**Background**

A polytechnic wants a small four-wheel farming robot to show students and local growers how routine work in row crops can be automated. It drives along a seedbed under control from a phone. It cuts weed seedlings, spreads granular fertiliser, sprays liquid and measures soil moisture, and a solar panel tops up its battery. One prototype will be built this year.

**Goals**

- Carry 0.25 kg (0.25 L) of water-based liquid and 0.15 kg of 2 to 4 mm granules.
- Drop the granules in repeatable doses of 1 to 5 g, close to the soil. Loss of power must not empty the store.
- Spray at least 0.25 L/min.
- Cut soft stems up to 2 mm thick in a strip at least 65 mm wide, 30 to 50 mm above the ground.
- Read moisture at least 20 mm deep in tilled soil that resists with 0.5 MPa.
- Drive at 0.15 m/s or more while working, for at least 30 minutes.
- Turn the panel toward the sun, at least 40° each way.

**Constraints**

- At most 700 mm long, 350 mm wide and 400 mm high, in every position of its moving parts.
- At most 2 kg empty, so that one student can carry it.
- Turn round on a headland 750 mm wide.
- Pass over clods 15 mm high.
- Work outdoors in dry weather, in dust, sun and its own spray. It must notice rain.
- Stop before it touches an obstacle ahead. One switch must stop every motor.
- Students stand beside it, so an accidental touch must do as little harm as possible.
- The liquid store must come out for rinsing.

The maker has a college workshop for wood, metal, plastics and electronics, with hand tools, machine tools, welding, laser cutting and 3D printing. It buys from hardware, hobby and electrical dealers.

# The design

## What the seedbed and the headland ask

Empty, the robot should come to 1.6 to 1.8 kg. With 0.4 kg of payload I design for 2.2 kg, or 22 N. The hard cases are a turn on soil, a lift by one end, and the probe pushing the robot up off its wheels.

A steered front axle is the first idea. With the axles 195 mm apart and the wheels locked at 30°, the radius is 195 / tan 30° = 338 mm. The cutter, 433 mm ahead of the rear axle, then swings at √(433² + 338²) = 549 mm and needs 1.1 m of headland. Four driven wheels, steered by running the two sides at different speeds, turn the robot about its middle. The cutter then swings at about 336 mm, so 672 mm is enough.

The price is scrubbing. At a friction of 0.25 to 0.6, each wheel must push 0.25 to 0.6 × 22 × 97.5 / (4 × 127) = 1.1 to 2.5 N, which is 0.03 to 0.08 N m at a 65 mm wheel. A 120:1 hobby gearmotor gives 0.07 N m rated and 0.18 at stall. The same motor at 48:1 would stall at 0.07, so it loses. At 80 rpm the robot runs at 0.27 m/s free and about 0.17 m/s at rated torque.

## Two decks to stay under 700 mm

The lower deck is 340 × 220 mm and the upper one 236 × 186 mm. On one level, 220 mm wide, that area would be 540 mm long. With the cutter ahead and the chute behind, the robot would pass 800 mm. So the upper deck stands on four posts of 20 mm PVC conduit, 136 mm long. It carries both packs, the controller and the mast. The bay below holds the motor driver, the converter, the relays and the probe.

The liquid and granules sit at the rear. Full, they pull 0.25 × 28 + 0.15 × 112 = 24 kg mm behind the rear axle. The 170 g logic pack at the front holds against that with 0.17 × 222 = 38 kg mm.

For one robot, tooling makes no sense. The decks, walls, boom and chute are painted plywood of 3, 4 and 5 mm, cut by laser with tenons that place most boards for gluing. Each gearmotor is screwed to a plywood mount under the deck, and a printed pad takes the wheel load from gearbox to deck.

## A cutter that students can stand beside

The cutter hangs on a boom ahead of the wheels, so it meets the weeds before they are pressed flat. A 130 motor turns a milled aluminium hub at 9,000 rpm with three loose blades 41 mm above the ground, sweeping 76 mm.

Steel blades would keep an edge longer, but the same blade in steel has seven times the mass and energy. I choose 0.8 mm PA6 at 0.4 g each. A blade pulls on its screw with 0.0004 × 942² × 0.026 = 9 N and holds about 0.14 J. It bends, and swings back from a stone. A skirt low enough to keep fingers out would push seedlings over before the blades reach them, so there is no guard. That is a real compromise: the cutter can graze a finger and flick grit. It must get a fixed cover, with tines ahead of and under the blades that let stems in and keep fingers out. Their gaps have to be tested, and they must stay well short of the 750 / 2 − 336 = 39 mm that the headland leaves in front, since the robot drifts as it scrubs round.

The motor's stall torque of 5 mN m is only 0.13 N at the blade tip. Spin does the cutting, and a tuft will stop it. The relay board measures the current so that the controller can open the relay on a jam.

The motor's face is screwed to a bent aluminium bracket and its can sits in the tip plate, so no glue carries it. Lifted by its tip, the 46 × 5 mm boom sees 22 × 145 / (46 × 5² / 6) = 17 MPa at the deck's edge, even without help from the bumper below it. The glue on the 18 mm packer under its root then sees 22 × 154 / (46 × 18² / 6) = 1.4 MPa if the sonar's upright gives no help either, so that joint is the weak spot. Two screws through boom, packer and deck must back it up; they aren't in the model yet.

## Granules that should not run out by themselves

A hopper with a gate is simple, but a gate that sticks open empties it. Instead, a 300 ml bottle lies across the rear as a drum. A micro servo rocks it through half a turn, and two printed spoons each scoop a dose and drop it on the chute. A drum that stops at either end of its turn holds its load. Even if the granules cling to one side, they ask only 1.5 N × 12 mm = 0.018 N m of the servo's 0.05.

The chute falls at 43° and ends 27 mm above the soil. The drum's far end turns on a brass pin in a nylon bush.

## Liquid

A submersible pump in a screw-top jar needs no pressure tank or suction line. The lance's outlet is about 300 mm above the ground and the jar's rim at 122 mm, so the jar cannot siphon itself empty. The lift to the lance takes up to 0.025 of the pump's 0.1 bar. With the rest, the 1.6 mm orifice passes about 2.0 mm² × 3.9 m/s × 0.6 = 4.7 mL/s, or 0.28 L/min, and a slot turns the jet into a flat fan.

Three low pegs hold the jar. Pull off the hose, part the pump's plug, and it lifts over them and out to the left.

## Probe and panel

A swinging arm 60 mm long would turn the prongs through 41° over the same travel and lever them sideways in the soil. A rack pushes them straight: half a turn of an 18-tooth pinion gives 42 mm, from 20 mm above the ground to 22 mm below. The prongs need 19 mm² × 0.5 MPa = 10 N, and the servo gives 0.2 / 0.0135 = 15 N at rated torque. In packed ground the robot lifts before the servo stalls.

The panel turns on a micro servo on the mast. It is balanced about the axis, so its weight asks under 0.001 N m of the 0.05 available. Two light sensors lean 45° to either side and give the sun's angle.

## Supply, stop and wiring

The logic, with the panel's small servo, and the other motors have separate 11.1 V packs, so a stalled wheel cannot pull down the controller. One two-pole switch cuts both. The 10 A converter covers the 4.8 A of stalled wheels and the 4.4 A of the relay board. The motor driver's 5 A a side covers 2.4 A at stall.

The wheel motors' leads rise through holes in the lower deck, and signal leads pass a 44 × 12 mm slot in the upper one. Supply, cutter and pump have different sockets on the relay board, so they cannot be swapped. Packs, gearmotors, wheels, servos, pump, modules, bottle and jar are bought.

## Building and servicing it

Gearmotors and probe go on first, then the bay's boards while it is open, then posts, walls and boom. The upper deck is fitted out on the bench and glued on. Panel, chute, jar and drum follow, then wheels and packs, and the cutter last. Packs lift out and each blade has one screw. The bay's boards are later reached mainly from the open left side and the front, which is awkward.

## Check against the brief

- **Size:** met. It is 611 mm long (under 650 with the cutter's tines), 293 mm wide over the loose charging plug (280 over the tyres), and 331 mm high with the panel on edge.
- **Mass:** 1.6 to 1.8 kg estimated, without the cutter's cover and the larger jar; to be weighed with them against the 2 kg.
- **Liquid:** missed. The pump takes up room, and about 0.24 L fits to the brim. It takes a 300 ml jar, and as the chute lies close over the present lid, a place further forward has to be worked out.
- **Granules:** 0.15 kg met, at three fifths full, for compound fertiliser: at about 1 kg/L it takes 150 of the 300 × 0.6 = 180 mL. Urea at about 0.75 kg/L takes 200 mL and misses, so it needs a larger bottle. They leave the chute 27 mm above the soil. The dose, about 2 g a spoon, and whether a stopped drum keeps the rest are to be tested.
- **Spray:** 0.28 L/min with the jar nearly empty, before losses in the hose; to be tested. If it falls short, the orifice must be drilled wider.
- **Cutting:** strip and height met at 76 and 41 mm. Clean cutting of 2 mm stems is to be tested.
- **Probe:** the stroke reaches 22 mm deep. The 15 N against 10 N leaves out friction in soil and guide, and the empty robot begins to lift at about 12 N, so tilled soil is to be tested; packed ground defeats it.
- **Speed and headland:** 0.17 m/s and 672 mm by calculation, plus twice the reach of the cutter's tines; to be tested on soil with them on.
- **Running time:** met by calculation, to be tested. Wheels at 12 W and the cutter at 6 W take 20 W through the converter, so a 1,000 mAh pack of 11.1 Wh would last 33 minutes at most, and less with the pump on. The drive pack therefore has 1,500 mAh: with a fifth left in it and the pump on, 16.7 × 0.8 / 22 = 0.6 h, or 36 minutes. It weighs about 40 g more and is 24 mm thick instead of 16, on the same 35 × 70 mm.
- **Panel:** 40° met, with 45° used. At 0.4 W it needs over 60 hours of sun for the 24 Wh logic pack, so it only tops up.
- **Clods:** clearance met on firm ground, with 18 mm under the motor mounts; climbing one with a wheel is to be tested. If the tyres sink more than 3 mm, it needs larger wheels, since the probe's tips at 20 mm and the gearboxes at 21 mm hang little higher than the mounts.
- **Obstacles:** to be tested. The blades reach 183 mm ahead of the sonar, so a stop at 250 mm leaves 67 mm. The tines will reach further, and the stop must be set as much further out. The cutter's motor and cover stand low in the sonar's view and may echo, in which case the sonar must sit higher.
- **One switch:** met, since it cuts both packs. Left alone, the cutter would run on, so its changeover relay shorts the motor whenever power goes. With 0.0000026 kg m² turning, the time constant is about 0.0000026 × 942 / 0.005 = 0.5 s; the stop is to be timed.
- **Touch:** missed. The soft blades reduce the harm but don't remove it, as the cutter is open; the shape of its cover and the gaps between the tines have to be worked out.
- **Rain and dust:** a rain sensor is fitted. Gearmotors and boards are unsealed, so it must come in when rain starts, and their life in dust and spray is to be tested. The boards must be lacquered first.
- **Sun:** not shown. Both packs lie open on the upper deck, aired from below and each with a thermistor. Their heat in full sun has to be measured, and a shade added if it nears the maker's limit.
- **Phone:** an HC-05 Bluetooth module takes the commands. It works with Android phones but not with iPhones, so the polytechnic must be asked which it will use; iPhones need a Bluetooth Low Energy module instead.
- **Rinsing:** met with the present jar, whose lid passes 7 mm under the upper deck on its way out. A 300 ml jar as wide is about 50,000 / (π × 35²) = 13 mm taller, so the deck's rear edge must be cut back to the posts, and the way out tried.

The model below still has the open cutter and the small jar, and lacks the boom's two screws. I won't release it for making until all three are put right, because fingers can reach the blades, the boom's glue may peel and the jar also moves cut-outs in the decks.

design.py (build123d, millimetres) builds the pieces and their assembly, and ends with product, the parts list, where each made piece names the folder of its shop programs. Part 1 of 3:

FILE: design.py
"""A four-wheel row-crop robot with weed cutter, fertiliser drum, sprayer and tracking solar panel.

x runs from the lower deck's front edge to the rear, -y is the robot's left, z is up.
"""

import math
from collections import namedtuple

from build123d import *


WHITE_T, RED_T, TRIM_T, DECK_T = 5, 3, 4, 4
PLAY = 0.2  # of a mortise over its tenon; set the thicknesses above to the sheets at hand
TENON = 20  # usual length of a tenon
M3_HOLE, M2_HOLE, PCB_T, SPACER_H, WASHER_T = 3.4, 2.2, 1.6, 4, 0.5
DRILL_POINT, LEAD_IN = math.tan(math.radians(90 - 118 / 2)), 0.5

# Lower deck, bumper and bay
DECK_L, DECK_W, DECK_Z = 340, 220, 45
DECK_TOP = DECK_Z + DECK_T
SPARE_HOLE, WIRE_HOLE_D = (18, -71), 6
JAR_WINDOW_D, TRAY_WINDOW = 50, (20, 70)  # the jar and the driver's tray cover them; the jar is pushed up through its own
LIP_H = 16
BUMPER_SPAN, BUMPER_H, BUMPER_ANGLE = 170, 40, 30  # mitred ends
BUMPER_L = BUMPER_SPAN / 2 / math.cos(math.radians(BUMPER_ANGLE))
POST_D, POST_WALL, POST_H, POST_XS, POST_Y = 20, 1.2, 136, (34, 227), 84
ROUND_FOOT_D, SQUARE_FOOT = 30, 28
SPIGOT_D, SPIGOT_H, SPIGOT_LEAD, SPIGOT_PIN = POST_D - 2 * (POST_WALL + PLAY), 6, 2, (4, 2.5)
SPIGOT_HOLE = (SPIGOT_PIN[0] + PLAY, SPIGOT_PIN[1] + PLAY)
REAR_WALL_X, REAR_WALL_W, REAR_WALL_H, REAR_WALL_TENONS = 208, 178, 96, (-45, 45)
WALL_GATE_Y, WALL_GATE = 60, 8  # cable way
SIDE_WALL_X = POST_XS[0] + POST_D / 2
SIDE_WALL_TENONS = (120, 180)
SWITCH_AT, SWITCH_CUT = (170, 135), (19.2, 12.9)  # rocker cut-out
SWITCH_TABS = (3.5, 3.2)
FUSE_AT, FUSE_TURN, FUSE_L = (146, -56, 85), 130, 26

# Wheels and TT gearmotors
AXLE_XS, TYRE_D, TYRE_W, TYRE_GAP = (70, 265), 65, 26, 4
TRACK = DECK_W + 2 * TYRE_GAP + TYRE_W
AXLE_Z = TYRE_D / 2
RIM_D, BARREL_D, SPOKES, TREAD_BARS = 51, 48, 5, 30
GEARBOX_W, GEARBOX_H, GEARBOX_L = 18.6, 22.4, 37
GEARBOX_Y = (DECK_W - GEARBOX_W) / 2
GEARBOX_BOLTS = [(20.4, -8.75), (20.4, 8.75)]  # the TT gearmotor's two holes
SHAFT_D, SHAFT_FLATS, SHAFT_L = 5.4, 3.7, 36.6  # the TT double-flat shaft
CAN_D, CAN_FLATS, CAN_L, CAP_L = 20, 15, 20, 5  # 130 motor
CAN_X = 27
MOUNT_Y = GEARBOX_Y - GEARBOX_W / 2 - DECK_T / 2
PAD, PAD_X = (24, 18, DECK_Z - AXLE_Z - GEARBOX_H / 2), 8
MOTOR_WIRE_XS, MOTOR_WIRE_Y = (100, 200), 74

# Boom, sonar and cutter. The cutter has no guard, so its blades are thin nylon that bends and swings back; never fit metal ones, and switch off the drive before handling
BOOM_W, BOOM_TIP_X, BOOM_FOOT_X, BOOM_FOOT_L = 46, -110, 2, 56
BOOM_Z = DECK_TOP + 3 * WHITE_T
TIP_X, TIP_L, TIP_W = -145, 60, 48
UPRIGHT_X, UPRIGHT_H = 18, 58
UPRIGHT_W = 48  # a little wider than the boom, for a web beside the sonar's holes
SONAR_H, SONAR_PROUD = 45, 3
SONAR_PITCH, SONAR_D, SONAR_L = 26, 16, 12  # the HC-SR04's cans
SONAR_BOARD, SONAR_HEADER_Y = (45, 20), -8  # the HC-SR04's board
CUTTER_X, CUTTER_FACE_Z, CUTTER_SHAFT_D, CUTTER_SHAFT_L = -130, 54, 2, 9.5
MOTOR_BOSS, FACE_HOLES, FACE_WALL = (6, 1.6), (-6, 6), 3  # sleeve bearing and M2 holes in the 130 motor's face
STEP_T, STEP_BEND, STEP_FRONT, STEP_WEB, STEP_END, STEP_SCREWS = 1.5, 1.5, -9, 12, 43, (27, 38)  # the motor's stepped bracket, from its axis
STEP_RISE, STEP_HOLE, PILOT_D, PILOT_DEPTH = BOOM_Z - CUTTER_FACE_Z, 2.4, 1.5, 3.5
HUB_Z, HUB_D, HUB_H, HUB_NOSE = 42, 12, 8.3, (6, 1.6)
HUB_ARM_R, HUB_ARM_T, HUB_ARM_WIDTHS, HUB_FILLET = 20, 4, (8, 14), 4
SET_SCREW_D, SET_SCREW_L, SET_SCREW_Z, M3_CORE, SHAFT_NOTCH = 3, 4, 5.7, 2.5, (0.3, 3.2)
BLADES, BLADE_PHASE, BLADE_T, BLADE_R = 3, 30, 0.8, 38
BLADE_ROOT, BLADE_CORNER = (10, 5), (35, 12)
BLADE_BEVEL, BLADE_LAND = 30, 0.2
BLADE_PIVOT, BLADE_EYE, SHOULDER = 15, 5, (4, 1.2)  # a blade flies out on one shoulder screw, loose enough not to clog, and swings back from a stone

# Upper deck
ROOF_X, ROOF_L, ROOF_W = 11, 236, 186
ROOF_Z = DECK_TOP + POST_H
ROOF_TOP = ROOF_Z + WHITE_T
HARNESS_SLOT, HARNESS_SLOT_SIZE = (143, 12), (44, 12)
PACK_SLOT, PACK_SLOT_SIZE = (71, 74), (14, 7)  # for the logic pack's leads
FASCIA_W, FASCIA_H, FASCIA_TENONS, FASCIA_TENON = 168, 48, (-36, 36), 12
FASCIA_X = POST_XS[0] - POST_D / 2 - TRIM_T
LABEL_H, LABEL_T = 41, 0.5
PACK, PACK_AT = (44, 126, 17), (43, 19)
DRIVE_PACK, DRIVE_PACK_AT = (35, 70, 24), (198, 8)
PACK_RIM = (9, 15)  # a pack lies on the rim of a window, through which it is aired and pushed out
THERMISTOR_PAD, THERMISTOR_Y = 6, 55
KEEPER_TENON = 14
LONG_KEEPER, END_KEEPER, SHORT_KEEPER = (52, 21), (43, 17), (24, 16)
KEEPER_GAP = WHITE_T / 2 + 0.5
LONG_KEEPERS = [(PACK_AT[0] - PACK[0] / 2 - KEEPER_GAP, 19), (PACK_AT[0] + PACK[0] / 2 + KEEPER_GAP, 40), (DRIVE_PACK_AT[0] + DRIVE_PACK[0] / 2 + KEEPER_GAP, 8)]
END_KEEPER_AT = (PACK_AT[0], PACK_AT[1] - PACK[1] / 2 - KEEPER_GAP)
SHORT_KEEPER_FRONT = (DRIVE_PACK_AT[0] - DRIVE_PACK[0] / 2 - KEEPER_GAP, -6)
SHORT_KEEPER_END = (210, DRIVE_PACK_AT[1] - DRIVE_PACK[1] / 2 - KEEPER_GAP)
PACK_STOP = (24, 8)  # behind each pack's right end
PACK_STOPS = [(x, y + size[1] / 2 + KEEPER_GAP) for (x, y), size in ((PACK_AT, PACK), (DRIVE_PACK_AT, DRIVE_PACK))]
BRACKET_AT, BRACKET_BASE, BRACKET_L, BRACKET_H = (128, 80), 18, 58, 31
RAIN_SENSOR = (62, 20)

# Servos, about their output axes
Servo = namedtuple("Servo", "length width height mid tab_z seat tab_l holes boss_z spline_z spline_d teeth")
MICRO = Servo(length=22.5, width=11.8, height=22.7, mid=5.35, tab_z=15.9, seat=18.4, tab_l=32.2, holes=(-8.65, 19.35),
              boss_z=26.7, spline_z=29.9, spline_d=4.8, teeth=20)  # SG90
MINI = Servo(length=35.5, width=15, height=26, mid=10, tab_z=19.5, seat=21.5, tab_l=48, holes=(-11, 31),
             boss_z=29.5, spline_z=33, spline_d=5.9, teeth=25)  # the probe's
HORN_T, HORN_L, HORN_HOLES = 1.5, 22, (-8, 8)
HORN_Z, PROBE_HORN_Z = MICRO.spline_z + HORN_T, MINI.spline_z + HORN_T

# Mast and solar panel
MAST_AT, MAST_W, MAST_H = (117, -39), 33, 102
MAST_FOOT, MAST_FOOT_AT = (80, 28), (134, -37)
MAST_Z = ROOF_TOP + WHITE_T
ARM_L, ARM_Z, ARM_LAP = 32, 274, 8
HOLDER_D, HOLDER_H, HOLDER_Z, LDR_D, LDR_H, LDR_SEAT, HOOD_HS = 7, 18, 266, 5, 17, 4, (14, 4)
LDR_TILT = 45  # each cell leans away from the mast, so that the ratio of their readings gives the sun's angle
TILT_AXIS = (106.5, -47, MAST_Z + MAST_H + MICRO.width / 2)
TILT = 4
CARRIER, RIB_XS, RIB_L, RIB_TOP = (55, 12), (-18, 18), 45, 3
PANEL = (55, 55, 3)

# Stays, chute and drum
STAY_X, STAY_W, STAY_L, STAY_LEAN, STAY_TENON, PIVOT_L = 300, 43, 145, 37, 30, 128
CLEAT_X, CLEAT_L, CLEAT_H = 297, 26, 14
BOX_W, HOOD_AT, HOOD_L, HOOD_LEAN = 200, (312, 141), 121, 33
CHUTE_L, CHUTE_FALL, CHUTE_U = 166, 43, 1
CHUTE_SIDE_L, CHUTE_SIDE_H, CHUTE_SIDE_R, CHUTE_TENONS = 147, 29, 18, (25, 120)
CHUTE_SKEW = math.radians(CHUTE_FALL - HOOD_LEAN)
CHUTE_EYE, CHUTE_EYE_D = (87, 9), 7
FINGER_U, FINGER_L = 19, 12  # a finger of each side locates the hood
DOWEL_D, DOWEL_L, DOWEL_HOLE, DOWELS = 3, 6, (3.1, 3.2), [(93, -13), (93, 13)]  # two locate each side on its stay
DRUM_X = STAY_X + PIVOT_L * math.sin(math.radians(STAY_LEAN))
DRUM_Z = DECK_TOP + PIVOT_L * math.cos(math.radians(STAY_LEAN))
BOTTLE_D, BOTTLE_L, BOTTLE_WALL, BOTTLE_DISH = 55, 178, 0.5, 5
NECK_D, NECK_PITCH, NECK_BORE, CAP_T, CAP_H = 27.4, 2.7, 21.8, 1.5, 9  # PCO 1881 neck
SPOON_ZS, SPOON_HOLE, FILLER_AT, BUNG_D = (72, 108), 17, 142, 14
SPOON_D, SPOON_WALL, SPOON_L, SPOON_FLANGE, SPOON_RIM = SPOON_HOLE - PLAY, 1.2, 54, 24, 1.5
BUSH_D, BUSH_L, BUSH_FLANGE, BUSH_BORE, BUSH_DEPTH = 10, 13, (13, 5), 6, 9
PIN_D, PIN_HEAD, PIN_SEAT_L, PIN_JOURNAL_D, PIN_L = 7.95, (10, 1.5), 17, 5.8, 25
PIN_HOLE, CLIP_GROOVE, CLIP_Z = 8, (6, 0.75), WHITE_T + 0.3  # for a DIN 6799 E-clip

# Jar, pump and lance
JAR_AT, JAR_D, JAR_H, JAR_WALL, JAR_NECK, JAR_PITCH = (293, -22), 70, 73, 0.7, 4, 4.2  # 70-400 screw neck
PEG_R, PEG_TURN = JAR_D / 2 + 4, 105  # three low pegs hold the jar; it is lifted forward over them and taken out to the side
LID_D, LID_H, LID_T = 73, 13, 2
LID_FILLER, LID_WIRE = (2, 19), (-6, -20)
LANCE_Y, LANCE_W, LANCE_ARM_U, LANCE_ARM = 18, 15, 137, (26, 52, 9)
LANCE_D, LANCE_TIP_D, LANCE_L, LANCE_BORE, LANCE_SOCKET = 15, 11, 50, 4, 14
TUBE_D, TUBE_WALL, TUBE_U = 6, 1, 100
TUBE_L = LANCE_ARM_U + LANCE_ARM[2] + LANCE_SOCKET - TUBE_U
NOZZLE_D, NOZZLE_H, NOZZLE_THREAD, NOZZLE_SHANK, NOZZLE_BORE, ORIFICE = 9, 9, 6, 15, 3, 1.6
NOZZLE_RELIEF, NOZZLE_LEAD, NOZZLE_BORE_L, NOZZLE_PITCH = (4.6, 2), 0.7, 16, 1
FAN_Z, FAN_W, FAN_BACK, FAN_TURN = 4.5, 2.5, 1.5, 75  # the deflector's slot
NOZZLE_CORE = NOZZLE_THREAD - NOZZLE_PITCH
LANCE_COLLAR, LANCE_SOCKET_D, LANCE_TAP_DEPTH, LANCE_CORE_DEPTH = 8, 6.1, 17, 21
SPINE_T, SPINE_GAP, SPINE_DEPTH, SPINE_BRANCH, SPINE_LEG, SPINE_TENON, SPINE_TOE = 9, 6, 13, (96, 114), 22, 17, 10
HOSE_D, HOSE_BORE, HOSE_BEND, HOSE_W, HOSE_US, HOSE_GRIP, HOSE_HOLE = 8, 5, 24, 12, (22, 75), 8, (8, 10)
PUMP_D, PUMP_H, PUMP_FEET, IMPELLER_Z, SPOUT_R, SPOUT_H = 24, 38, 2, 7, 18, 24
BARB_D, BARB_L, BARB_BORE, ELBOW_Z, ELBOW_L, ELBOW_STEM = 6.8, 4, 4, 6, 18, 10

# Soil probe: a servo's half turn drives a rack down through the deck, prongs first
PROBE_AXIS, PROBE_MOUNT_Y, PROBE_CLEARANCE = (165, 103), 58, 20
MODULE, PINION_TEETH, PRESSURE_ANGLE, BACKLASH, PINION_T = 1.5, 18, 20, 0.4, 5
PINION_R = MODULE * PINION_TEETH / 2
PROBE_STROKE = math.pi * PINION_R
GUIDE_X, GUIDE_W, GUIDE_BOLTS, GUIDE_PLAY = 22.5, 6, (-15, 15), 0.2
GUIDE_L = GUIDE_BOLTS[1] - GUIDE_BOLTS[0] + GUIDE_W
RACK_Z, RACK_T, RACK_TEETH = PROBE_HORN_Z - MINI.seat + GUIDE_PLAY, 4, 12
GUIDE_TOP = RACK_Z + RACK_T + GUIDE_PLAY
PROBE_L, PROBE_W, PROBE_HOLES = 60, 20, [(-6, -6), (6, -6)]
PROBE_AT = (GUIDE_X, PROBE_CLEARANCE + PROBE_L - PROBE_AXIS[1])
MOUNT_T, MOUNT_FOOT, MOUNT_BOLTS, MOUNT_BOLT_Z = 4, (-20, 8, 20), (-14, 2), 13
MOUNT_BASE = DECK_TOP - PROBE_AXIS[1]
PROBE_WELL = (24, 24)  # the rack's foot and the tips of the probe's screws pass through it

# Boards: size, place and screw holes
TRAY, TRAY_AT = (46, 84), (109, -8)
DRIVER, DRIVER_AT, DRIVER_HOLES = (43, 43), (109, 4), [(x, y) for x in (-18.5, 18.5) for y in (-18.5, 18.5)]
CONVERTER, CONVERTER_AT, CONVERTER_HOLES = (43, 21), (109, -36), [(-15, 7.5), (15, -7.5)]
RELAY_BOARD, RELAY_AT, RELAY_HOLES = (56, 70), (173, -14), [(x, y) for x in (-24, 24) for y in (-31, 31)]
CONTROLLER, CONTROLLER_AT, CONTROLLER_HOLES = (53, 69), (104, 16), [(x, y) for x in (-22.5, 22.5) for y in (-30.5, 30.5)]
SUPPLY_BOARD, SUPPLY_AT, SUPPLY_HOLES = (48, 38), (100, 72), [(-20, -2), (20, -2)]
RADIO_AT, CHARGER_AT, COMPARATOR_AT = (163, 6), (156, 54), (122, 66)
PROTECTION, PROTECTION_AT = (50, 20), (100, 158)  # inside the side wall
BOARD_HOLE, PCB_CORNER = 3.2, 1.5
# Sockets on the boards: name, middle
CONTROLLER_SOCKETS = {
    "driver": (21, -17), "relays": (21, 5),
    "soil": (12, -26), "radio": (12, -13), "rain": (12, -0.5), "sonar": (12, 12.5), "supply": (12, 26.5),
    "panel servo": (3, -26), "front light": (3, -15), "rear light": (3, -5.5),
}
SUPPLY_SOCKETS = {"pack": (-17, 14), "charger": (18.5, 14), "controller": (15.5, -14), "switch": (-15.5, -13)}
RELAY_SOCKETS = {"supply": (-22, -8), "cutter": (-22, 14), "pump": (22, -19), "signal": (23, 0), "sense": (23, 18), "probe servo": (13, 16), "drum servo": (13, 27)}

CORNER, UP = (Align.MIN, Align.MIN), (Align.CENTER, Align.CENTER, Align.MIN)
FROM_X, FROM_Y, UNDER_Y = (Align.MIN, Align.CENTER), (Align.CENTER, Align.MIN), (Align.CENTER, Align.MAX)


def shifted(at, points):
    return [(at[0] + x, at[1] + y) for x, y in points]


def on_hood(u, w, y=0):
    """The place u up the hood from its lower edge and w behind its face."""
    lean = math.radians(HOOD_LEAN)
    return Vector(HOOD_AT[0] + u * math.sin(lean) + w * math.cos(lean), y, HOOD_AT[1] + u * math.cos(lean) - w * math.sin(lean))


def on_stay(along, across=0):
    """The place on a stay, from the middle of its foot."""
    lean = math.radians(STAY_LEAN)
    return (along * math.sin(lean) + across * math.cos(lean), along * math.cos(lean) - across * math.sin(lean))


def on_side(point):
    """Where a place of the product lies on a chute side."""
    local = (point - on_hood(CHUTE_U, RED_T)).rotate(Axis.Y, -CHUTE_FALL)
    return (local.X, local.Z - RED_T)


def stay_point(along, across=0):
    """The place on a stay, in the product."""
    x, z = on_stay(along, across)
    return Vector(STAY_X + x, 0, DECK_TOP + z)


def blind_hole(diameter, depth):
    """The room that a drill leaves, from z = 0 up."""
    radius = diameter / 2
    with BuildPart() as room:
        with BuildSketch(Plane.XZ):
            Polygon((0, 0), (radius, 0), (radius, depth), (0, depth + radius * DRILL_POINT), align=None)
        revolve(axis=Axis.Z)
    return room.part


BAY_BOLTS = shifted(DRIVER_AT, DRIVER_HOLES) + shifted(CONVERTER_AT, CONVERTER_HOLES)
RELAY_BOLTS = shifted(RELAY_AT, RELAY_HOLES)
ROOF_BOLTS = shifted(CONTROLLER_AT, CONTROLLER_HOLES) + shifted(SUPPLY_AT, SUPPLY_HOLES)
POSTS = [(x, side * POST_Y) for x in POST_XS for side in (-1, 1)]
STAY_Y = (BOX_W + WHITE_T) / 2
SPINE_Y = LANCE_Y + SPINE_GAP + SPINE_T / 2
PEGS = shifted(JAR_AT, [tuple(Vector(PEG_R, 0).rotate(Axis.Z, PEG_TURN + k * 120))[:2] for k in range(3)])
PROBE_BOLTS = [(PROBE_AXIS[0] + x, PROBE_MOUNT_Y - MOUNT_BOLT_Z) for x in MOUNT_BOLTS]
PACK_WINDOWS = [(at, (size[0] - 2 * PACK_RIM[0], size[1] - 2 * PACK_RIM[1])) for at, size in ((PACK_AT, PACK), (DRIVE_PACK_AT, DRIVE_PACK))]
PUMP_AT = Vector(*JAR_AT, DECK_TOP + JAR_WALL)
ELBOW_AT = Vector(JAR_AT[0] - SPOUT_R, JAR_AT[1], DECK_TOP + JAR_H + LID_T)
RISER_L = JAR_H - JAR_WALL - SPOUT_H + HOSE_GRIP
HOSE_KNEE = on_hood((ELBOW_AT.Z + ELBOW_Z - on_hood(0, HOSE_W).Z) / math.cos(math.radians(HOOD_LEAN)), HOSE_W, JAR_AT[1])


# ---------------------------------------------------------------- chassis

def make_lower_deck():
    with BuildPart() as deck:
        with BuildSketch():
            Rectangle(DECK_L, DECK_W, align=FROM_X)
            with Locations([(x + way * TENON / 2, side * MOUNT_Y) for x, way in zip(AXLE_XS, (1, -1)) for side in (-1, 1)]):
                Rectangle(TENON + PLAY, DECK_T + PLAY, mode=Mode.SUBTRACT)
            with Locations((PROBE_AXIS[0] + GUIDE_X, PROBE_MOUNT_Y - RACK_Z - RACK_T - PCB_T)):
                RectangleRounded(*PROBE_WELL, 2, mode=Mode.SUBTRACT)
            with Locations([(x, POST_Y) for x in SIDE_WALL_TENONS]):
                Rectangle(TENON + PLAY, RED_T + PLAY, mode=Mode.SUBTRACT)
            with Locations([(REAR_WALL_X + RED_T / 2, y) for y in REAR_WALL_TENONS]):
                Rectangle(RED_T + PLAY, TENON + PLAY, mode=Mode.SUBTRACT)
            with Locations((STAY_X, -STAY_Y), (STAY_X, STAY_Y)):
                Rectangle(STAY_TENON + PLAY, WHITE_T + PLAY, mode=Mode.SUBTRACT)
            with Locations(SPARE_HOLE, *[(x, side * MOTOR_WIRE_Y) for x in MOTOR_WIRE_XS for side in (-1, 1)]):
                Circle(WIRE_HOLE_D / 2, mode=Mode.SUBTRACT)
            with Locations(POSTS):
                Circle(SPIGOT_HOLE[0] / 2, mode=Mode.SUBTRACT)
            with Locations(JAR_AT):
                Circle(JAR_WINDOW_D / 2, mode=Mode.SUBTRACT)
            with Locations(TRAY_AT):
                RectangleRounded(*TRAY_WINDOW, 3, mode=Mode.SUBTRACT)
            with Locations(BAY_BOLTS + RELAY_BOLTS + PROBE_BOLTS + PEGS):
                Circle(M3_HOLE / 2, mode=Mode.SUBTRACT)
        extrude(amount=DECK_T)
    return deck.part


def make_front_lip():
    with BuildPart() as lip:
        with BuildSketch():
            Rectangle(DECK_W, LIP_H, align=UNDER_Y)
        extrude(amount=TRIM_T)
    return lip.part


def make_bumper_strip():
    slope = math.tan(math.radians(BUMPER_ANGLE))
    with BuildPart() as strip:
        with BuildSketch():
            Polygon((0, 0), (BUMPER_L, 0), (BUMPER_L - TRIM_T * slope, TRIM_T), (TRIM_T / slope, TRIM_T), align=None)
        extrude(amount=BUMPER_H / 2, both=True)
    return strip.part


def make_round_foot():
    with BuildPart() as foot:
        with BuildSketch():
            Circle(ROUND_FOOT_D / 2)
            Circle((POST_D + PLAY) / 2, mode=Mode.SUBTRACT)
        extrude(amount=TRIM_T)
    return foot.part


def make_square_foot():
    with BuildPart() as foot:
        with BuildSketch():
            Rectangle(SQUARE_FOOT, SQUARE_FOOT)
            Circle((POST_D + PLAY) / 2, mode=Mode.SUBTRACT)
        extrude(amount=TRIM_T)
    return foot.part


def make_post():
    with BuildPart() as post:
        with BuildSketch():
            Circle(POST_D / 2)  # 20 mm light-gauge conduit
            Circle(POST_D / 2 - POST_WALL, mode=Mode.SUBTRACT)
        extrude(amount=POST_H)
    return post.part


def make_post_spigot():
    # its pin places it on a deck, and its taper leads the post on
    with BuildPart() as spigot:
        Cylinder(SPIGOT_D / 2, SPIGOT_H, align=UP)
        chamfer(spigot.edges().group_by(Axis.Z)[-1], SPIGOT_LEAD)
        Cylinder(SPIGOT_PIN[0] / 2, SPIGOT_PIN[1], align=(Align.CENTER, Align.CENTER, Align.MAX))
        chamfer(spigot.edges().group_by(Axis.Z)[0], LEAD_IN)
    return spigot.part


def make_side_wall():
    with BuildPart() as wall:
        with BuildSketch():
            with Locations((SIDE_WALL_X, 0)):
                Rectangle(REAR_WALL_X - SIDE_WALL_X, POST_H, align=CORNER)
                Rectangle((SQUARE_FOOT - POST_D) / 2 + PLAY, TRIM_T + PLAY, align=CORNER, mode=Mode.SUBTRACT)
            with Locations([(x, 0) for x in SIDE_WALL_TENONS]):
                Rectangle(TENON, DECK_T, align=UNDER_Y)
            with Locations((SWITCH_AT[0], SWITCH_AT[1] - DECK_TOP)):
                Rectangle(*SWITCH_CUT, mode=Mode.SUBTRACT)
        extrude(amount=RED_T)
    return wall.part


def make_rear_wall():
    with BuildPart() as wall:
        with BuildSketch():
            Rectangle(REAR_WALL_W, REAR_WALL_H, align=FROM_Y)
            with Locations([(y, 0) for y in REAR_WALL_TENONS]):
                Rectangle(TENON, DECK_T, align=UNDER_Y)
            with Locations((WALL_GATE_Y, 0)):
                Rectangle(WALL_GATE, WALL_GATE, align=FROM_Y, mode=Mode.SUBTRACT)
        extrude(amount=RED_T)
    return wall.part


def make_driver_tray():
    with BuildPart() as tray:
        with BuildSketch():
            Rectangle(*TRAY)
            with Locations([(x - TRAY_AT[0], y - TRAY_AT[1]) for x, y in BAY_BOLTS]):
                Circle(M3_HOLE / 2, mode=Mode.SUBTRACT)
        extrude(amount=RED_T)
    return tray.part


# ---------------------------------------------------------------- wheel drives

def make_motor_mount():
    # hangs from the deck and carries one gearmotor on two M3 screws
    front, length, height, shaft_hole = -9, 36, 27, 9
    with BuildPart() as mount:
        with BuildSketch() as outline:
            with Locations((front, DECK_Z - AXLE_Z)):
                Rectangle(length, height, align=(Align.MIN, Align.MAX))
            fillet(outline.vertices().group_by(Axis.Y)[0], 4)
            with Locations((0, DECK_Z - AXLE_Z)):
                Rectangle(TENON, DECK_T, align=CORNER)
            Circle(shaft_hole / 2, mode=Mode.SUBTRACT)
            with Locations(GEARBOX_BOLTS):
                Circle(M3_HOLE / 2, mode=Mode.SUBTRACT)
        extrude(amount=DECK_T / 2, both=True)
    return mount.part


def make_gearbox_pad():
    # passes the wheel's load from the gearbox straight into the deck
    with BuildPart() as pad:
        with BuildSketch():
            RectangleRounded(*PAD[:2], 2)
        extrude(amount=PAD[2])
    return pad.part


def make_gearbox():
    # two shells round a crown stage and four spur stages, 120:1; the output shaft lies along z
    nose, collar_l, collar_flats = GEARBOX_H / 2, 11, 17.4
    with BuildPart() as box:
        with BuildSketch() as outline:
            with Locations((-nose, 0)):
                Rectangle(GEARBOX_L, GEARBOX_H, align=FROM_X)
            fillet(outline.vertices().group_by(Axis.X)[0], 4.5)
        extrude(amount=GEARBOX_W / 2, both=True)
        with BuildSketch(Plane.YZ.offset(GEARBOX_L - nose)):
            Circle(GEARBOX_H / 2 - 0.2)
            Rectangle(GEARBOX_H, collar_flats, mode=Mode.INTERSECT)
        extrude(amount=collar_l)
        with BuildSketch(Plane.YZ.offset(CAN_X)):
            Circle(CAN_D / 2)
            Rectangle(CAN_D, CAN_FLATS, mode=Mode.INTERSECT)
        extrude(amount=CAN_L, mode=Mode.SUBTRACT)
        with BuildSketch():
            with Locations((-nose - 2.5, 0)):
                Rectangle(5, 5)
                Circle(1.4, mode=Mode.SUBTRACT)
        extrude(amount=1.25, both=True)
        with Locations((11, 0, GEARBOX_W / 2)):
            Cylinder(2, 2, align=UP)
        with Locations((31, 0, collar_flats / 2), (31, 0, -collar_flats / 2)):
            Box(3, 5, 1.6)
        with Locations(GEARBOX_BOLTS):
            Cylinder(1.55, GEARBOX_W, mode=Mode.SUBTRACT)
        Cylinder(3.65, GEARBOX_W, mode=Mode.SUBTRACT)
        Cylinder(9.6, 4.4, mode=Mode.SUBTRACT)
    return box.part


def make_gearbox_shaft():
    with BuildPart() as shaft:
        with BuildSketch():
            Circle(SHAFT_D / 2)
            Rectangle(SHAFT_FLATS, SHAFT_D, mode=Mode.INTERSECT)
        extrude(amount=SHAFT_L / 2, both=True)
        Cylinder(3.6, GEARBOX_W + 1)  # journals
        Cylinder(9.2, 4)  # output gear
    return shaft.part


def make_motor_can():
    # 130 motor; the front face is z = 0
    with BuildPart() as can:
        with BuildSketch():
            Circle(CAN_D / 2)
            Rectangle(CAN_D, CAN_FLATS, mode=Mode.INTERSECT)
        extrude(amount=CAN_L)
    return can.part


def make_motor_cap():
    with BuildPart() as cap:
        with BuildSketch():
            Circle(CAN_D / 2)
            Rectangle(CAN_D, CAN_FLATS, mode=Mode.INTERSECT)
        extrude(amount=CAP_L)
        fillet(cap.edges().group_by(Axis.Z)[-1], 1)
        Cylinder(5, CAP_L + 2, align=UP)
        with Locations((-4.5, CAN_FLATS / 2, 2), (4.5, CAN_FLATS / 2, 2)):
            Box(2.5, 2, 2)  # solder tags
        with Locations((-CAN_D / 2, 0, 1), (CAN_D / 2, 0, 1)):
            Box(3, 3, CAP_L, align=UP, mode=Mode.SUBTRACT)  # notches for the can's tabs
        with Locations((0, 0, CAP_L + 1)):
            Cylinder(1.5, 1, align=UP, mode=Mode.SUBTRACT)
    return cap.part


def make_wheel_hub():
    # five-spoke TT wheel; z points outward, the socket takes the 5.4 x 3.7 double-flat shaft
    half, bore, lip = TYRE_W / 2 - 0.5, BARREL_D / 2 - 1.5, 1.5
    boss_end, socket_end = GEARBOX_Y + GEARBOX_W / 2 + 1 - TRACK / 2, GEARBOX_Y + SHAFT_L / 2 - TRACK / 2
    with BuildPart() as hub:
        with BuildSketch(Plane.XZ):
            Polygon((bore, -half), (RIM_D / 2, -half), (RIM_D / 2, lip - half), (BARREL_D / 2, lip - half),
                    (BARREL_D / 2, half - lip), (RIM_D / 2, half - lip), (RIM_D / 2, half), (bore, half), align=None)
        revolve(axis=Axis.Z)
        with BuildSketch(Plane.XY.offset(half - 6)) as star:
            with PolarLocations(0, SPOKES, start_angle=-90):
                Polygon((0, -5), (bore + 0.5, -2.2), (bore + 0.5, 2.2), (0, 5), align=None)
            fillet([v for v in star.vertices() if math.hypot(v.X, v.Y) < bore / 2], 5)
        extrude(amount=4.5)
        with Locations((0, 0, boss_end)):
            Cylinder(4.5, half - 6 - boss_end, align=UP)
        with Locations((0, 0, half - 3.5)):
            Cylinder(4, 2, align=UP, mode=Mode.SUBTRACT)
        with Locations((0, 0, half - 2.3)):
            with PolarLocations(14, SPOKES, start_angle=-90):
                Box(14, 1.8, 0.8, align=UP, mode=Mode.SUBTRACT)
        with BuildSketch(Plane.XY.offset(boss_end)):
            Circle(SHAFT_D / 2 - 0.02)
            Rectangle(SHAFT_FLATS - 0.04, SHAFT_D, mode=Mode.INTERSECT)
        extrude(amount=socket_end - boss_end, mode=Mode.SUBTRACT)
    return hub.part


def make_tyre():
    half, seat, wall, groove = TYRE_W / 2, TYRE_W / 2 - 2, 2.5, 1
    with BuildPart() as tyre:
        with BuildSketch(Plane.XZ) as section:
            with Locations((RIM_D / 2, 0)):
                Rectangle((TYRE_D - RIM_D) / 2, TYRE_W, align=FROM_X)
            fillet(section.vertices().group_by(Axis.X)[-1], 6.5)
            with Locations((BARREL_D / 2, 0)):
                Rectangle(wall, 2 * seat, align=FROM_X)
                Rectangle((TYRE_D - BARREL_D) / 2 - wall - groove, 2 * (seat - wall), align=FROM_X, mode=Mode.SUBTRACT)
            with Locations((TYRE_D / 2, -3.5), (TYRE_D / 2, 3.5)):
                Rectangle(2 * groove, 1.4, mode=Mode.SUBTRACT)
        revolve(axis=Axis.Z)
        for side in (-1, 1):
            with Locations((0, 0, side * 9)):
                with PolarLocations(TYRE_D / 2, TREAD_BARS, start_angle=side * 3):
                    Box(4 * groove, 1.2, half - 3, rotation=(side * 20, 0, 0), mode=Mode.SUBTRACT)
    return tyre.part


# ---------------------------------------------------------------- boom and cutter

def make_boom_foot():
    with BuildPart() as foot:
        with BuildSketch():
            with Locations((BOOM_FOOT_X, 0)):
                Rectangle(BOOM_FOOT_L, BOOM_W, align=FROM_X)
            with Locations((UPRIGHT_X + WHITE_T / 2, 0)):
                Rectangle(WHITE_T + PLAY, TENON + PLAY, mode=Mode.SUBTRACT)
        extrude(amount=WHITE_T)
    return foot.part


def make_boom_packer():
    with BuildPart() as packer:
        with BuildSketch():
            Rectangle(UPRIGHT_X, BOOM_W, align=FROM_X)
        extrude(amount=WHITE_T)
    return packer.part


def make_boom():
    with BuildPart() as boom:
        with BuildSketch():
            with Locations((BOOM_TIP_X, 0)):
                Rectangle(UPRIGHT_X - BOOM_TIP_X, BOOM_W, align=FROM_X)
            with Locations((UPRIGHT_X, 0)):
                Rectangle(WHITE_T, TENON, align=FROM_X)
            with Locations([(CUTTER_X + x, 0) for x in STEP_SCREWS]):
                Circle(PILOT_D / 2, mode=Mode.SUBTRACT)
        extrude(amount=WHITE_T)
    return boom.part


def make_tip_plate():
    with BuildPart() as plate:
        with BuildSketch():
            with Locations((TIP_X, 0)):
                Rectangle(TIP_L, TIP_W, align=FROM_X)
        extrude(amount=WHITE_T)
        with BuildSketch():
            with Locations((CUTTER_X, 0)):
                Circle((CAN_D + PLAY) / 2)  # seat of the 130 motor
                Rectangle(CAN_FLATS + PLAY, CAN_D + PLAY, mode=Mode.INTERSECT)
        extrude(amount=WHITE_T, mode=Mode.SUBTRACT)
        with Locations([(CUTTER_X + x, 0) for x in STEP_SCREWS]):  # the bracket's screws place the plate on the boom
            add(blind_hole(PILOT_D, PILOT_DEPTH), mode=Mode.SUBTRACT)
    return plate.part


def make_cutter_bracket():
    # the motor's face is screwed to its floor at z = 0, and its flange to the boom
    back = STEP_WEB + STEP_T
    with BuildPart() as bracket:
        with BuildSketch(Plane.XZ) as section:
            Polygon((STEP_FRONT, -STEP_T), (back, -STEP_T), (back, STEP_RISE - STEP_T), (STEP_END, STEP_RISE - STEP_T),
                    (STEP_END, STEP_RISE), (STEP_WEB, STEP_RISE), (STEP_WEB, 0), (STEP_FRONT, 0), align=None)
            low_out, low_in, high_in, high_out = section.vertices().filter_by_position(Axis.X, STEP_WEB - 1, back + 1).sort_by(Axis.Y)
            fillet([low_in, high_in], STEP_BEND)
            fillet([v for v in section.vertices() if v.center() in (low_out.center(), high_out.center())], STEP_BEND + STEP_T)
        extrude(amount=CAN_D / 2, both=True)
        Hole((MOTOR_BOSS[0] + PLAY) / 2)
        with Locations([(0, y) for y in FACE_HOLES]):
            Hole(M2_HOLE / 2)
        with Locations([(x, 0, STEP_RISE) for x in STEP_SCREWS]):
            Hole(STEP_HOLE / 2)
    return bracket.part


def make_upright():
    with BuildPart() as upright:
        with BuildSketch():
            Rectangle(UPRIGHT_W, UPRIGHT_H, align=FROM_Y)
            Rectangle(TENON, 2 * WHITE_T, align=UNDER_Y)
            with Locations((0, 1.5 * WHITE_T)):
                Rectangle(TENON + PLAY, WHITE_T + PLAY, mode=Mode.SUBTRACT)
            with Locations((-SONAR_PITCH / 2, SONAR_H), (SONAR_PITCH / 2, SONAR_H)):
                Circle((SONAR_D + PLAY) / 2, mode=Mode.SUBTRACT)
        extrude(amount=WHITE_T)
    return upright.part


def make_sonar_board():
    with BuildPart() as board:
        Box(*SONAR_BOARD, PCB_T, align=UP)
        with Locations((0, SONAR_HEADER_Y, PCB_T)):
            Box(10.2, 2.5, 8, align=UP)  # four-pin header
        with Locations((-SONAR_PITCH / 2, 2, PCB_T), (SONAR_PITCH / 2, 2, PCB_T)):
            Box(9, 4, 1.5, align=UP)
    return board.part


def make_sonar_can():
    with BuildPart() as can:
        Cylinder(SONAR_D / 2, SONAR_L, align=UP)
        Cylinder(SONAR_D / 2 - 1.5, 1, align=UP, mode=Mode.SUBTRACT)
    return can.part


def make_sonar_mesh():
    with BuildPart() as mesh:
        with Locations((0, 0, 0.4)):
            Cylinder(SONAR_D / 2 - 1.5, 0.6, align=UP)
    return mesh.part


def make_cutter_motor():
    boss_d, boss_h = MOTOR_BOSS
    with BuildPart() as motor:
        add(make_motor_can())
        with Locations((0, 0, -boss_h)):
            Cylinder(boss_d / 2, boss_h, align=UP)  # sleeve bearing
            Cylinder(CUTTER_SHAFT_D / 2 + 0.03, CAN_L + boss_h, align=UP, mode=Mode.SUBTRACT)
        with Locations((0, 0, FACE_WALL)):
            Cylinder(7.1, 13, align=UP, mode=Mode.SUBTRACT)
        with Locations([(x, 0) for x in FACE_HOLES]):
            Cylinder(1, FACE_WALL, align=UP, mode=Mode.SUBTRACT)
    return motor.part


def make_cutter_rotor():
    depth, length = SHAFT_NOTCH
    with BuildPart() as rotor:
        with Locations((0, 0, -CUTTER_SHAFT_L)):
            Cylinder((CUTTER_SHAFT_D - 0.01) / 2, CUTTER_SHAFT_L + CAN_L - 0.5, align=UP)
        with Locations((0, 0, FACE_WALL + 0.2)):
            Cylinder(6.1, 12.6, align=UP)
        # the flat stops short of the shaft's end, so that the hub hangs on its set screw even if that is slack
        with Locations((-CUTTER_SHAFT_D / 2, 0, HUB_Z + SET_SCREW_Z - CUTTER_FACE_Z)):
            Box(2 * depth, CUTTER_SHAFT_D, length, mode=Mode.SUBTRACT)
    return rotor.part


def make_cutter_hub():
    (root, tip), (nose_d, nose_h) = HUB_ARM_WIDTHS, HUB_NOSE
    with BuildPart() as hub:
        with BuildSketch() as arms:
            with PolarLocations(0, BLADES):
                Polygon((0, -root / 2), (HUB_ARM_R, -tip / 2), (HUB_ARM_R, tip / 2), (0, root / 2), align=None)
            Circle(HUB_ARM_R, mode=Mode.INTERSECT)
            fillet([v for v in arms.vertices() if math.hypot(v.X, v.Y) < HUB_D / 2], HUB_FILLET)
        extrude(amount=HUB_ARM_T)
        Cylinder(HUB_D / 2, HUB_H, align=UP)
        Cylinder(nose_d / 2, HUB_H + nose_h, align=UP)  # runs between the motor's screws
        with Locations((0, 0, HUB_H + nose_h)):
            CounterSinkHole(CUTTER_SHAFT_D / 2, CUTTER_SHAFT_D / 2 + 0.3, counter_sink_angle=90)
        with Locations(Plane.YZ.shift_origin((0, 0, SET_SCREW_Z)).offset(-HUB_D / 2)):
            Cylinder(SET_SCREW_D / 2, HUB_D / 2, align=UP, mode=Mode.SUBTRACT)
            add(blind_hole(M3_CORE, (HUB_D + CUTTER_SHAFT_D) / 2), mode=Mode.SUBTRACT)
        with PolarLocations(BLADE_PIVOT, BLADES):
            Hole(1.5)  # M3
    return hub.part


def make_blade():
    (root, root_half), (corner, corner_half) = BLADE_ROOT, BLADE_CORNER
    edge = Vector(corner - root, corner_half - root_half).normalized()
    with BuildPart() as blade:
        with BuildSketch():
            with BuildLine():
                Polyline((corner, corner_half), (root, root_half), (root, -root_half), (corner, -corner_half))
                ThreePointArc((corner, -corner_half), (BLADE_R, 0), (corner, corner_half))
            make_face()
            with Locations((BLADE_PIVOT, 0)):
                Circle(BLADE_EYE / 2, mode=Mode.SUBTRACT)
        extrude(amount=BLADE_T)
        # the leading edge is bevelled down to a blunt land
        with BuildSketch(Plane((root, root_half, BLADE_LAND), x_dir=(-edge.Y, edge.X, 0), z_dir=edge)):
            Polygon((0, 0), (0, 2 * BLADE_T), (-2 * BLADE_T / math.tan(math.radians(BLADE_BEVEL)), 2 * BLADE_T), align=None)
        extrude(amount=BLADE_R, both=True, mode=Mode.SUBTRACT)
    return blade.part


def make_blade_screw():
    # the shoulder bears on z = 0, and leaves the blade free under the head
    diameter, length = SHOULDER
    with BuildPart() as screw:
        Cylinder(1.5, HUB_ARM_T, align=(Align.CENTER, Align.CENTER, Align.MAX))
        chamfer(screw.edges().group_by(Axis.Z)[0], 0.35)
        Cylinder(diameter / 2, length, align=UP)
        with Locations((0, 0, length)):
            Cylinder(diameter, 1.5, align=UP)
        with BuildSketch(Plane.XY.offset(length)):
            RegularPolygon(1, 6, major_radius=False)
        extrude(amount=1.5, mode=Mode.SUBTRACT)
    return screw.part


# ---------------------------------------------------------------- upper deck

def make_upper_deck():
    with BuildPart() as roof:
        with BuildSketch():
            with Locations((ROOF_X, 0)):
                Rectangle(ROOF_L, ROOF_W, align=FROM_X)
            with Locations([(FASCIA_X + TRIM_T / 2, y) for y in FASCIA_TENONS]):
                Rectangle(TRIM_T + PLAY, FASCIA_TENON + PLAY, mode=Mode.SUBTRACT)
            with Locations(*LONG_KEEPERS, SHORT_KEEPER_FRONT):
                Rectangle(WHITE_T + PLAY, KEEPER_TENON + PLAY, mode=Mode.SUBTRACT)
            with Locations(END_KEEPER_AT, SHORT_KEEPER_END, *PACK_STOPS, (BRACKET_AT[0] + BRACKET_BASE / 2, BRACKET_AT[1])):
                Rectangle(KEEPER_TENON + PLAY, WHITE_T + PLAY, mode=Mode.SUBTRACT)
            with Locations(MAST_AT):
                Rectangle(TENON + PLAY, 2 * WHITE_T + PLAY, mode=Mode.SUBTRACT)
            with Locations(HARNESS_SLOT):
                SlotOverall(*HARNESS_SLOT_SIZE, rotation=90, mode=Mode.SUBTRACT)
            with Locations(PACK_SLOT):
                SlotOverall(*PACK_SLOT_SIZE, rotation=90, mode=Mode.SUBTRACT)
            for at, size in PACK_WINDOWS:
                with Locations(at):
                    RectangleRounded(*size, 3, mode=Mode.SUBTRACT)
            with Locations(ROOF_BOLTS):
                Circle(M3_HOLE / 2, mode=Mode.SUBTRACT)
        extrude(amount=WHITE_T)
        with Locations(POSTS):
            add(blind_hole(*SPIGOT_HOLE), mode=Mode.SUBTRACT)
    return roof.part


def make_fascia():
    with BuildPart() as fascia:
        with BuildSketch():
            Rectangle(FASCIA_W, FASCIA_H, align=UNDER_Y)
            with Locations([(y, 0) for y in FASCIA_TENONS]):
                Rectangle(FASCIA_TENON, WHITE_T, align=FROM_Y)
        extrude(amount=TRIM_T)
    return fascia.part


def make_name_card():
    with BuildPart() as card:
        with BuildSketch():
            Rectangle(FASCIA_W, LABEL_H, align=UNDER_Y)
        extrude(amount=LABEL_T)
    return card.part


def keeper(length, height):
    """A wall of a battery's retainer, with its tenon."""
    with BuildPart() as wall:
        with BuildSketch():
            Rectangle(length, height, align=FROM_Y)
            Rectangle(KEEPER_TENON, WHITE_T, align=UNDER_Y)
        extrude(amount=WHITE_T / 2, both=True)
    return wall.part


def make_long_retainer():
    return keeper(*LONG_KEEPER)


def make_end_retainer():
    return keeper(*END_KEEPER)


def make_short_retainer():
    return keeper(*SHORT_KEEPER)


def make_pack_stop():
    return keeper(*PACK_STOP)


def pack(size):
    """Three pouch cells in shrink wrap."""
    with BuildPart() as cells:
        Box(*size, align=UP)
        fillet(cells.edges(), 2)
        with Locations([(side * size[0] / 2, 0, k * size[2] / 3) for side in (-1, 1) for k in (1, 2)]):
            Box(1.2, size[1], 0.8, mode=Mode.SUBTRACT)  # seams between the cells
    return cells.part


def make_logic_battery():
    return pack(PACK)


def make_drive_battery():
    return pack(DRIVE_PACK)


def make_sensor_bracket():
    with BuildPart() as bracket:
        with BuildSketch():
            Polygon((0, 0), (BRACKET_BASE, 0), (BRACKET_L, BRACKET_H - 6), (BRACKET_L, BRACKET_H), (0, BRACKET_H), align=None)
            with Locations((BRACKET_BASE / 2, 0)):
                Rectangle(KEEPER_TENON, WHITE_T, align=UNDER_Y)
        extrude(amount=WHITE_T / 2, both=True)
    return bracket.part


def make_rain_sensor():
    with BuildPart() as sensor:
        with BuildSketch():
            RectangleRounded(*RAIN_SENSOR, 2)
        extrude(amount=PCB_T)
        with Locations((RAIN_SENSOR[0] / 2 - 5, 0, PCB_T)):
            Box(8, 7.6, 2.5, align=UP)  # three-pin header
    return sensor.part


# ---------------------------------------------------------------- servos, mast and panel

def spline(size, less=0):
    """The teeth of a servo's output."""
    corners = [Vector((size.spline_d / 2 - 0.25 * (k % 2) - less), 0).rotate(Axis.Z, k * 180 / size.teeth) for k in range(2 * size.teeth)]
    with BuildSketch() as teeth:
        Polygon(*[(corner.X, corner.Y) for corner in corners], align=None)
    return teeth.sketch

def make_servo(size):
    with BuildPart() as case:
        with BuildSketch():
            with Locations((size.mid, 0)):
                RectangleRounded(size.length, size.width, 0.8)
        extrude(amount=size.height)
        with BuildSketch(Plane.XY.offset(5), Plane.XY.offset(size.tab_z - 1)):  # seams of the base and the gear cover
            with Locations((size.mid, 0)):
                Rectangle(size.tab_l, 2 * size.width)
                RectangleRounded(size.length - 0.5, size.width - 0.5, 0.55, mode=Mode.SUBTRACT)
        extrude(amount=0.3, mode=Mode.SUBTRACT)
        with BuildSketch(Plane.XY.offset(size.tab_z)):
            with Locations((size.mid, 0)):
                RectangleRounded(size.tab_l, size.width, 0.8)
            with Locations([(x, 0) for x in size.holes]):
                Circle(1.15, mode=Mode.SUBTRACT)
        extrude(amount=size.seat - size.tab_z)
        with BuildSketch(Plane.XY.offset(size.height)):
            Circle(size.width / 2 - 0.2)
            with Locations((size.width / 2, 0)):
                Circle(2.8)
        extrude(amount=size.boss_z - size.height)
        with Locations((0, 0, size.height - 3.7)):
            Cylinder(size.spline_d / 2 + 0.05, size.boss_z, align=UP, mode=Mode.SUBTRACT)
        with Locations((0, 0, size.height - 0.7)):
            Cylinder(4.8, 3, align=UP, mode=Mode.SUBTRACT)
    return case.part


def make_servo_output(size):
    foot = size.height - 3.5
    with BuildPart() as output:
        with Locations((0, 0, foot)):
            Cylinder(size.spline_d / 2, size.boss_z + 0.2 - foot, align=UP)
        with Locations((0, 0, size.height - 0.6)):
            Cylinder(4.5, 2.8, align=UP)  # output gear
        extrude(Plane.XY.offset(size.boss_z) * spline(size), amount=size.spline_z - size.boss_z)
        with Locations((0, 0, size.spline_z)):
            Hole(1, 5.5)
    return output.part


def make_horn(size):
    hub_z, hub_r = size.boss_z + 0.5, size.spline_d / 2 + 1.1
    with BuildPart() as horn:
        with BuildSketch(Plane.XY.offset(size.spline_z)):
            SlotOverall(HORN_L, 5.5)
            Circle(hub_r)
            with Locations((0, 0), *[(x, 0) for x in HORN_HOLES]):
                Circle(1.15, mode=Mode.SUBTRACT)
        extrude(amount=HORN_T)
        with Locations((0, 0, hub_z)):
            Cylinder(hub_r, size.spline_z - hub_z, align=UP)
        extrude(Plane.XY.offset(hub_z) * spline(size, 0.02), amount=size.spline_z - hub_z, mode=Mode.SUBTRACT)
    return horn.part


def make_mast_foot():
    with BuildPart() as foot:
        with BuildSketch():
            Rectangle(*MAST_FOOT)
            with Locations((MAST_AT[0] - MAST_FOOT_AT[0], MAST_AT[1] - MAST_FOOT_AT[1])):
                Rectangle(TENON + PLAY, 2 * WHITE_T + PLAY, mode=Mode.SUBTRACT)
        extrude(amount=WHITE_T)
    return foot.part


def mast_leaf(notched):
    with BuildPart() as leaf:
        with BuildSketch():
            Rectangle(MAST_W, MAST_H, align=FROM_Y)
            Rectangle(TENON, 2 * WHITE_T, align=UNDER_Y)  # through the foot and the upper deck
            if notched:
                with Locations([(side * MAST_W / 2, ARM_Z + WHITE_T / 2 - MAST_Z) for side in (-1, 1)]):
                    Rectangle(2 * ARM_LAP + PLAY, WHITE_T + PLAY, mode=Mode.SUBTRACT)
        extrude(amount=WHITE_T)
    return leaf.part


def make_outer_mast():
    return mast_leaf(False)


def make_inner_mast():
    return mast_leaf(True)


def make_sensor_bar():
    # both arms in one piece, cross-lapped with the inner mast
    with BuildPart() as bar:
        with BuildSketch():
            Rectangle(MAST_W + 2 * ARM_L, 2 * WHITE_T)
            Rectangle(MAST_W - 2 * ARM_LAP + PLAY, WHITE_T, align=UNDER_Y, mode=Mode.SUBTRACT)
            with Locations([(side * (MAST_W / 2 + ARM_L), 0) for side in (-1, 1)]):
                Circle(HOLDER_D / 2 + 0.05, mode=Mode.SUBTRACT)
        extrude(amount=WHITE_T)
    return bar.part


def make_sensor_holder():
    with BuildPart() as holder:
        Cylinder(HOLDER_D / 2, HOLDER_H, align=UP)
        with Locations((0, 0, HOLDER_H)):
            CounterBoreHole(1.5, (LDR_D + PLAY) / 2, LDR_SEAT)
    return holder.part


def make_sensor_hood():
    # high on the mast's side, open toward +x
    radius, (high, low) = HOLDER_D / 2, HOOD_HS
    with BuildPart() as hood:
        Cylinder(radius, high + 1, align=UP)
        Cylinder((LDR_D + PLAY) / 2, high + 1, align=UP, mode=Mode.SUBTRACT)
        split(bisect_by=Plane((0, 0, (high + low) / 2), z_dir=(high - low, 0, HOLDER_D)), keep=Keep.BOTTOM)
    return hood.part


def make_light_sensor():
    # the cell's head is bent over toward +x in its sleeve
    with BuildPart() as sensor:
        Cylinder(LDR_D / 2, LDR_H, align=UP)
        split(bisect_by=Plane((-LDR_D / 2 + 0.5, 0, LDR_H)).rotated((0, LDR_TILT, 0)), keep=Keep.BOTTOM)
    return sensor.part


def make_panel_carrier():
    with BuildPart() as carrier:
        with BuildSketch():
            Rectangle(*CARRIER)
            Circle(2.5, mode=Mode.SUBTRACT)  # for the horn's screw
            with Locations([(x, 0) for x in RIB_XS]):
                Rectangle(WHITE_T + PLAY, WHITE_T + PLAY, mode=Mode.SUBTRACT)
            with Locations([(x, 0) for x in HORN_HOLES]):
                Circle(M2_HOLE / 2, mode=Mode.SUBTRACT)
        extrude(amount=WHITE_T)
    return carrier.part


def make_panel_rib():
    with BuildPart() as rib:
        with BuildSketch():
            Polygon((0, -6), (RIB_L, -2), (RIB_L, RIB_TOP), (0, RIB_TOP), align=None)
            Rectangle(WHITE_T, WHITE_T, align=(Align.MAX, Align.CENTER))
        extrude(amount=WHITE_T / 2, both=True)
    return rib.part


def make_solar_panel():
    with BuildPart() as panel:
        Box(*PANEL, align=UP)
        fillet(panel.edges().group_by(Axis.Z)[-1], 1)
    return panel.part


# ---------------------------------------------------------------- stays, chute and drum

def stay(for_servo):
    foot = STAY_W / 2 / math.cos(math.radians(STAY_LEAN))
    with BuildPart() as board:
        with BuildSketch():
            Polygon((-foot, 0), (foot, 0), on_stay(STAY_L, STAY_W / 2), on_stay(STAY_L, -STAY_W / 2), align=None)
            Rectangle(STAY_TENON, DECK_T, align=UNDER_Y)
            if for_servo:
                with Locations(on_stay(PIVOT_L - MICRO.mid)):
                    Rectangle(MICRO.width + PLAY, MICRO.length + PLAY, rotation=-STAY_LEAN, mode=Mode.SUBTRACT)
                with Locations([on_stay(PIVOT_L - x) for x in MICRO.holes]):
                    Circle(M2_HOLE / 2, mode=Mode.SUBTRACT)
            else:
                with Locations(on_stay(PIVOT_L)):
                    Circle(PIN_HOLE / 2, mode=Mode.SUBTRACT)
        extrude(amount=WHITE_T / 2, both=True)
        inward = 1 if for_servo else -1
        with Locations([Plane((*on_stay(*at), inward * WHITE_T / 2), z_dir=(0, 0, -inward)) for at in DOWELS]):
            add(blind_hole(*DOWEL_HOLE), mode=Mode.SUBTRACT)
    return board.part


def make_left_stay():
    return stay(False)


def make_right_stay():
    return stay(True)


def make_stay_cleat():
    lean = CLEAT_H * math.tan(math.radians(STAY_LEAN))
    with BuildPart() as cleat:
        with BuildSketch():
            Polygon((0, 0), (CLEAT_L, 0), (CLEAT_L + lean, CLEAT_H), (lean, CLEAT_H), align=None)
        extrude(amount=WHITE_T / 2, both=True)
    return cleat.part


def make_dowel():
    with BuildPart() as dowel:
        Cylinder(DOWEL_D / 2, DOWEL_L)
        chamfer(dowel.edges().filter_by(GeomType.CIRCLE), LEAD_IN)
    return dowel.part


def make_hood():
    with BuildPart() as hood:
        with BuildSketch():
            Rectangle(BOX_W, HOOD_L, align=FROM_Y)
            with Locations([(side * BOX_W / 2, FINGER_U) for side in (-1, 1)]):
                Rectangle(2 * RED_T, FINGER_L + PLAY, mode=Mode.SUBTRACT)
        extrude(amount=RED_T)
    return hood.part


def make_chute_floor():
    with BuildPart() as floor:
        with BuildSketch():
            Rectangle(CHUTE_L, BOX_W, align=FROM_X)
            with Locations([(x, side * BOX_W / 2) for x in CHUTE_TENONS for side in (-1, 1)]):
                Rectangle(TENON + PLAY, 2 * RED_T, mode=Mode.SUBTRACT)
            with Locations((0, SPINE_Y)):
                Rectangle(SPINE_TOE + PLAY, SPINE_T + PLAY, align=FROM_X, mode=Mode.SUBTRACT)
            with Locations((HOSE_HOLE[0], JAR_AT[1])):
                Circle(HOSE_HOLE[1] / 2, mode=Mode.SUBTRACT)
        extrude(amount=RED_T)
    return floor.part


def make_chute_side():
    skew = math.tan(CHUTE_SKEW)
    with BuildPart() as side:
        with BuildSketch() as outline:
            Polygon((-RED_T * skew, 0), (CHUTE_SIDE_L, 0), (CHUTE_SIDE_L, CHUTE_SIDE_H), (-(RED_T + CHUTE_SIDE_H) * skew, CHUTE_SIDE_H), align=None)
            fillet(outline.vertices().group_by(Axis.X)[-1].sort_by(Axis.Y)[-1], CHUTE_SIDE_R)
            with Locations([(x, 0) for x in CHUTE_TENONS]):
                Rectangle(TENON, RED_T, align=UNDER_Y)
            with Locations(on_side(on_hood(FINGER_U, RED_T))):
                Rectangle(2 * RED_T, FINGER_L, rotation=math.degrees(CHUTE_SKEW))
            with Locations(CHUTE_EYE):
                Circle(CHUTE_EYE_D / 2, mode=Mode.SUBTRACT)
            with Locations([on_side(stay_point(*at)) for at in DOWELS]):
                Circle(DOWEL_HOLE[0] / 2, mode=Mode.SUBTRACT)
            with Locations(on_side(stay_point(PIVOT_L - MICRO.holes[1]))):
                Circle(4.5, mode=Mode.SUBTRACT)  # clears the servo's screw, behind the stay
        extrude(amount=RED_T / 2, both=True)
    return side.part


def make_drum_bottle():
    # the mouth is z = 0; the spoons' holes and the filler are pierced along +y
    radius, dish = BOTTLE_D / 2, BOTTLE_L - BOTTLE_DISH
    with BuildPart() as bottle:
        for inset, mode in ((0, Mode.ADD), (BOTTLE_WALL, Mode.SUBTRACT)):
            neck = NECK_BORE / 2 if inset else NECK_D / 2
            with BuildPart(mode=mode):
                with BuildSketch(Plane.XZ):
                    with BuildLine():
                        Polyline((0, dish - inset), (0, 0), (neck, 0), (neck, 20))
                        Spline((neck, 20), (radius - inset, 55), tangents=((0.6, 1), (0, 1)))
                        Line((radius - inset, 55), (radius - inset, BOTTLE_L - 12))
                        RadiusArc((radius - inset, BOTTLE_L - 12), (radius - 12, BOTTLE_L - inset), inset - 12)
                        Polyline((radius - 12, BOTTLE_L - inset), (7, dish - inset), (0, dish - inset))
                    make_face()
                revolve(axis=Axis.Z)
                with Locations((0, 0, BOTTLE_L - 2)):
                    with PolarLocations(radius - 4, 5):
                        Cylinder(5 + inset, 44, rotation=(0, -50, 0), mode=Mode.SUBTRACT)  # petal base
        with BuildSketch(Plane.XY.offset(15)):
            Circle(16.5)
            Circle(NECK_BORE / 2, mode=Mode.SUBTRACT)
        extrude(amount=1.5)
        with BuildSketch(Plane.XZ):
            with Locations([(0, z) for z in SPOON_ZS]):
                Circle(SPOON_HOLE / 2)
            with Locations((0, FILLER_AT)):
                Circle(BUNG_D / 2)
        extrude(amount=-BOTTLE_D, mode=Mode.SUBTRACT)
        with Locations((0, 0, dish)):
            Cylinder(BUSH_D / 2 + 0.05, 4, mode=Mode.SUBTRACT)
    return bottle.part


def make_dosing_spoon():
    # Works as a sugar pourer does: the mitred end scoops about 2 g from the drum's floor, lifts it clear of the rest and drops it down the tube.
    # So each tip gives one dose of prills or 2 to 4 mm granules, and a drum that stops doesn't run empty. Fill the drum to three fifths at most
    with BuildPart() as spoon:
        Cylinder(SPOON_FLANGE / 2, SPOON_L / 2, align=UP)
        with Locations((0, 0, SPOON_RIM + BOTTLE_D / 2)):
            Cylinder((BOTTLE_D + PLAY) / 2, BOTTLE_D, rotation=(90, 0, 0), mode=Mode.SUBTRACT)  # saddle
        Cylinder(SPOON_D / 2, SPOON_L, align=UP)
        Cylinder(SPOON_D / 2 - SPOON_WALL, SPOON_L, align=UP, mode=Mode.SUBTRACT)
        split(bisect_by=Plane((SPOON_D / 2 - LEAD_IN, 0, SPOON_L), z_dir=(-1, 0, 1)), keep=Keep.BOTTOM)
    return spoon.part
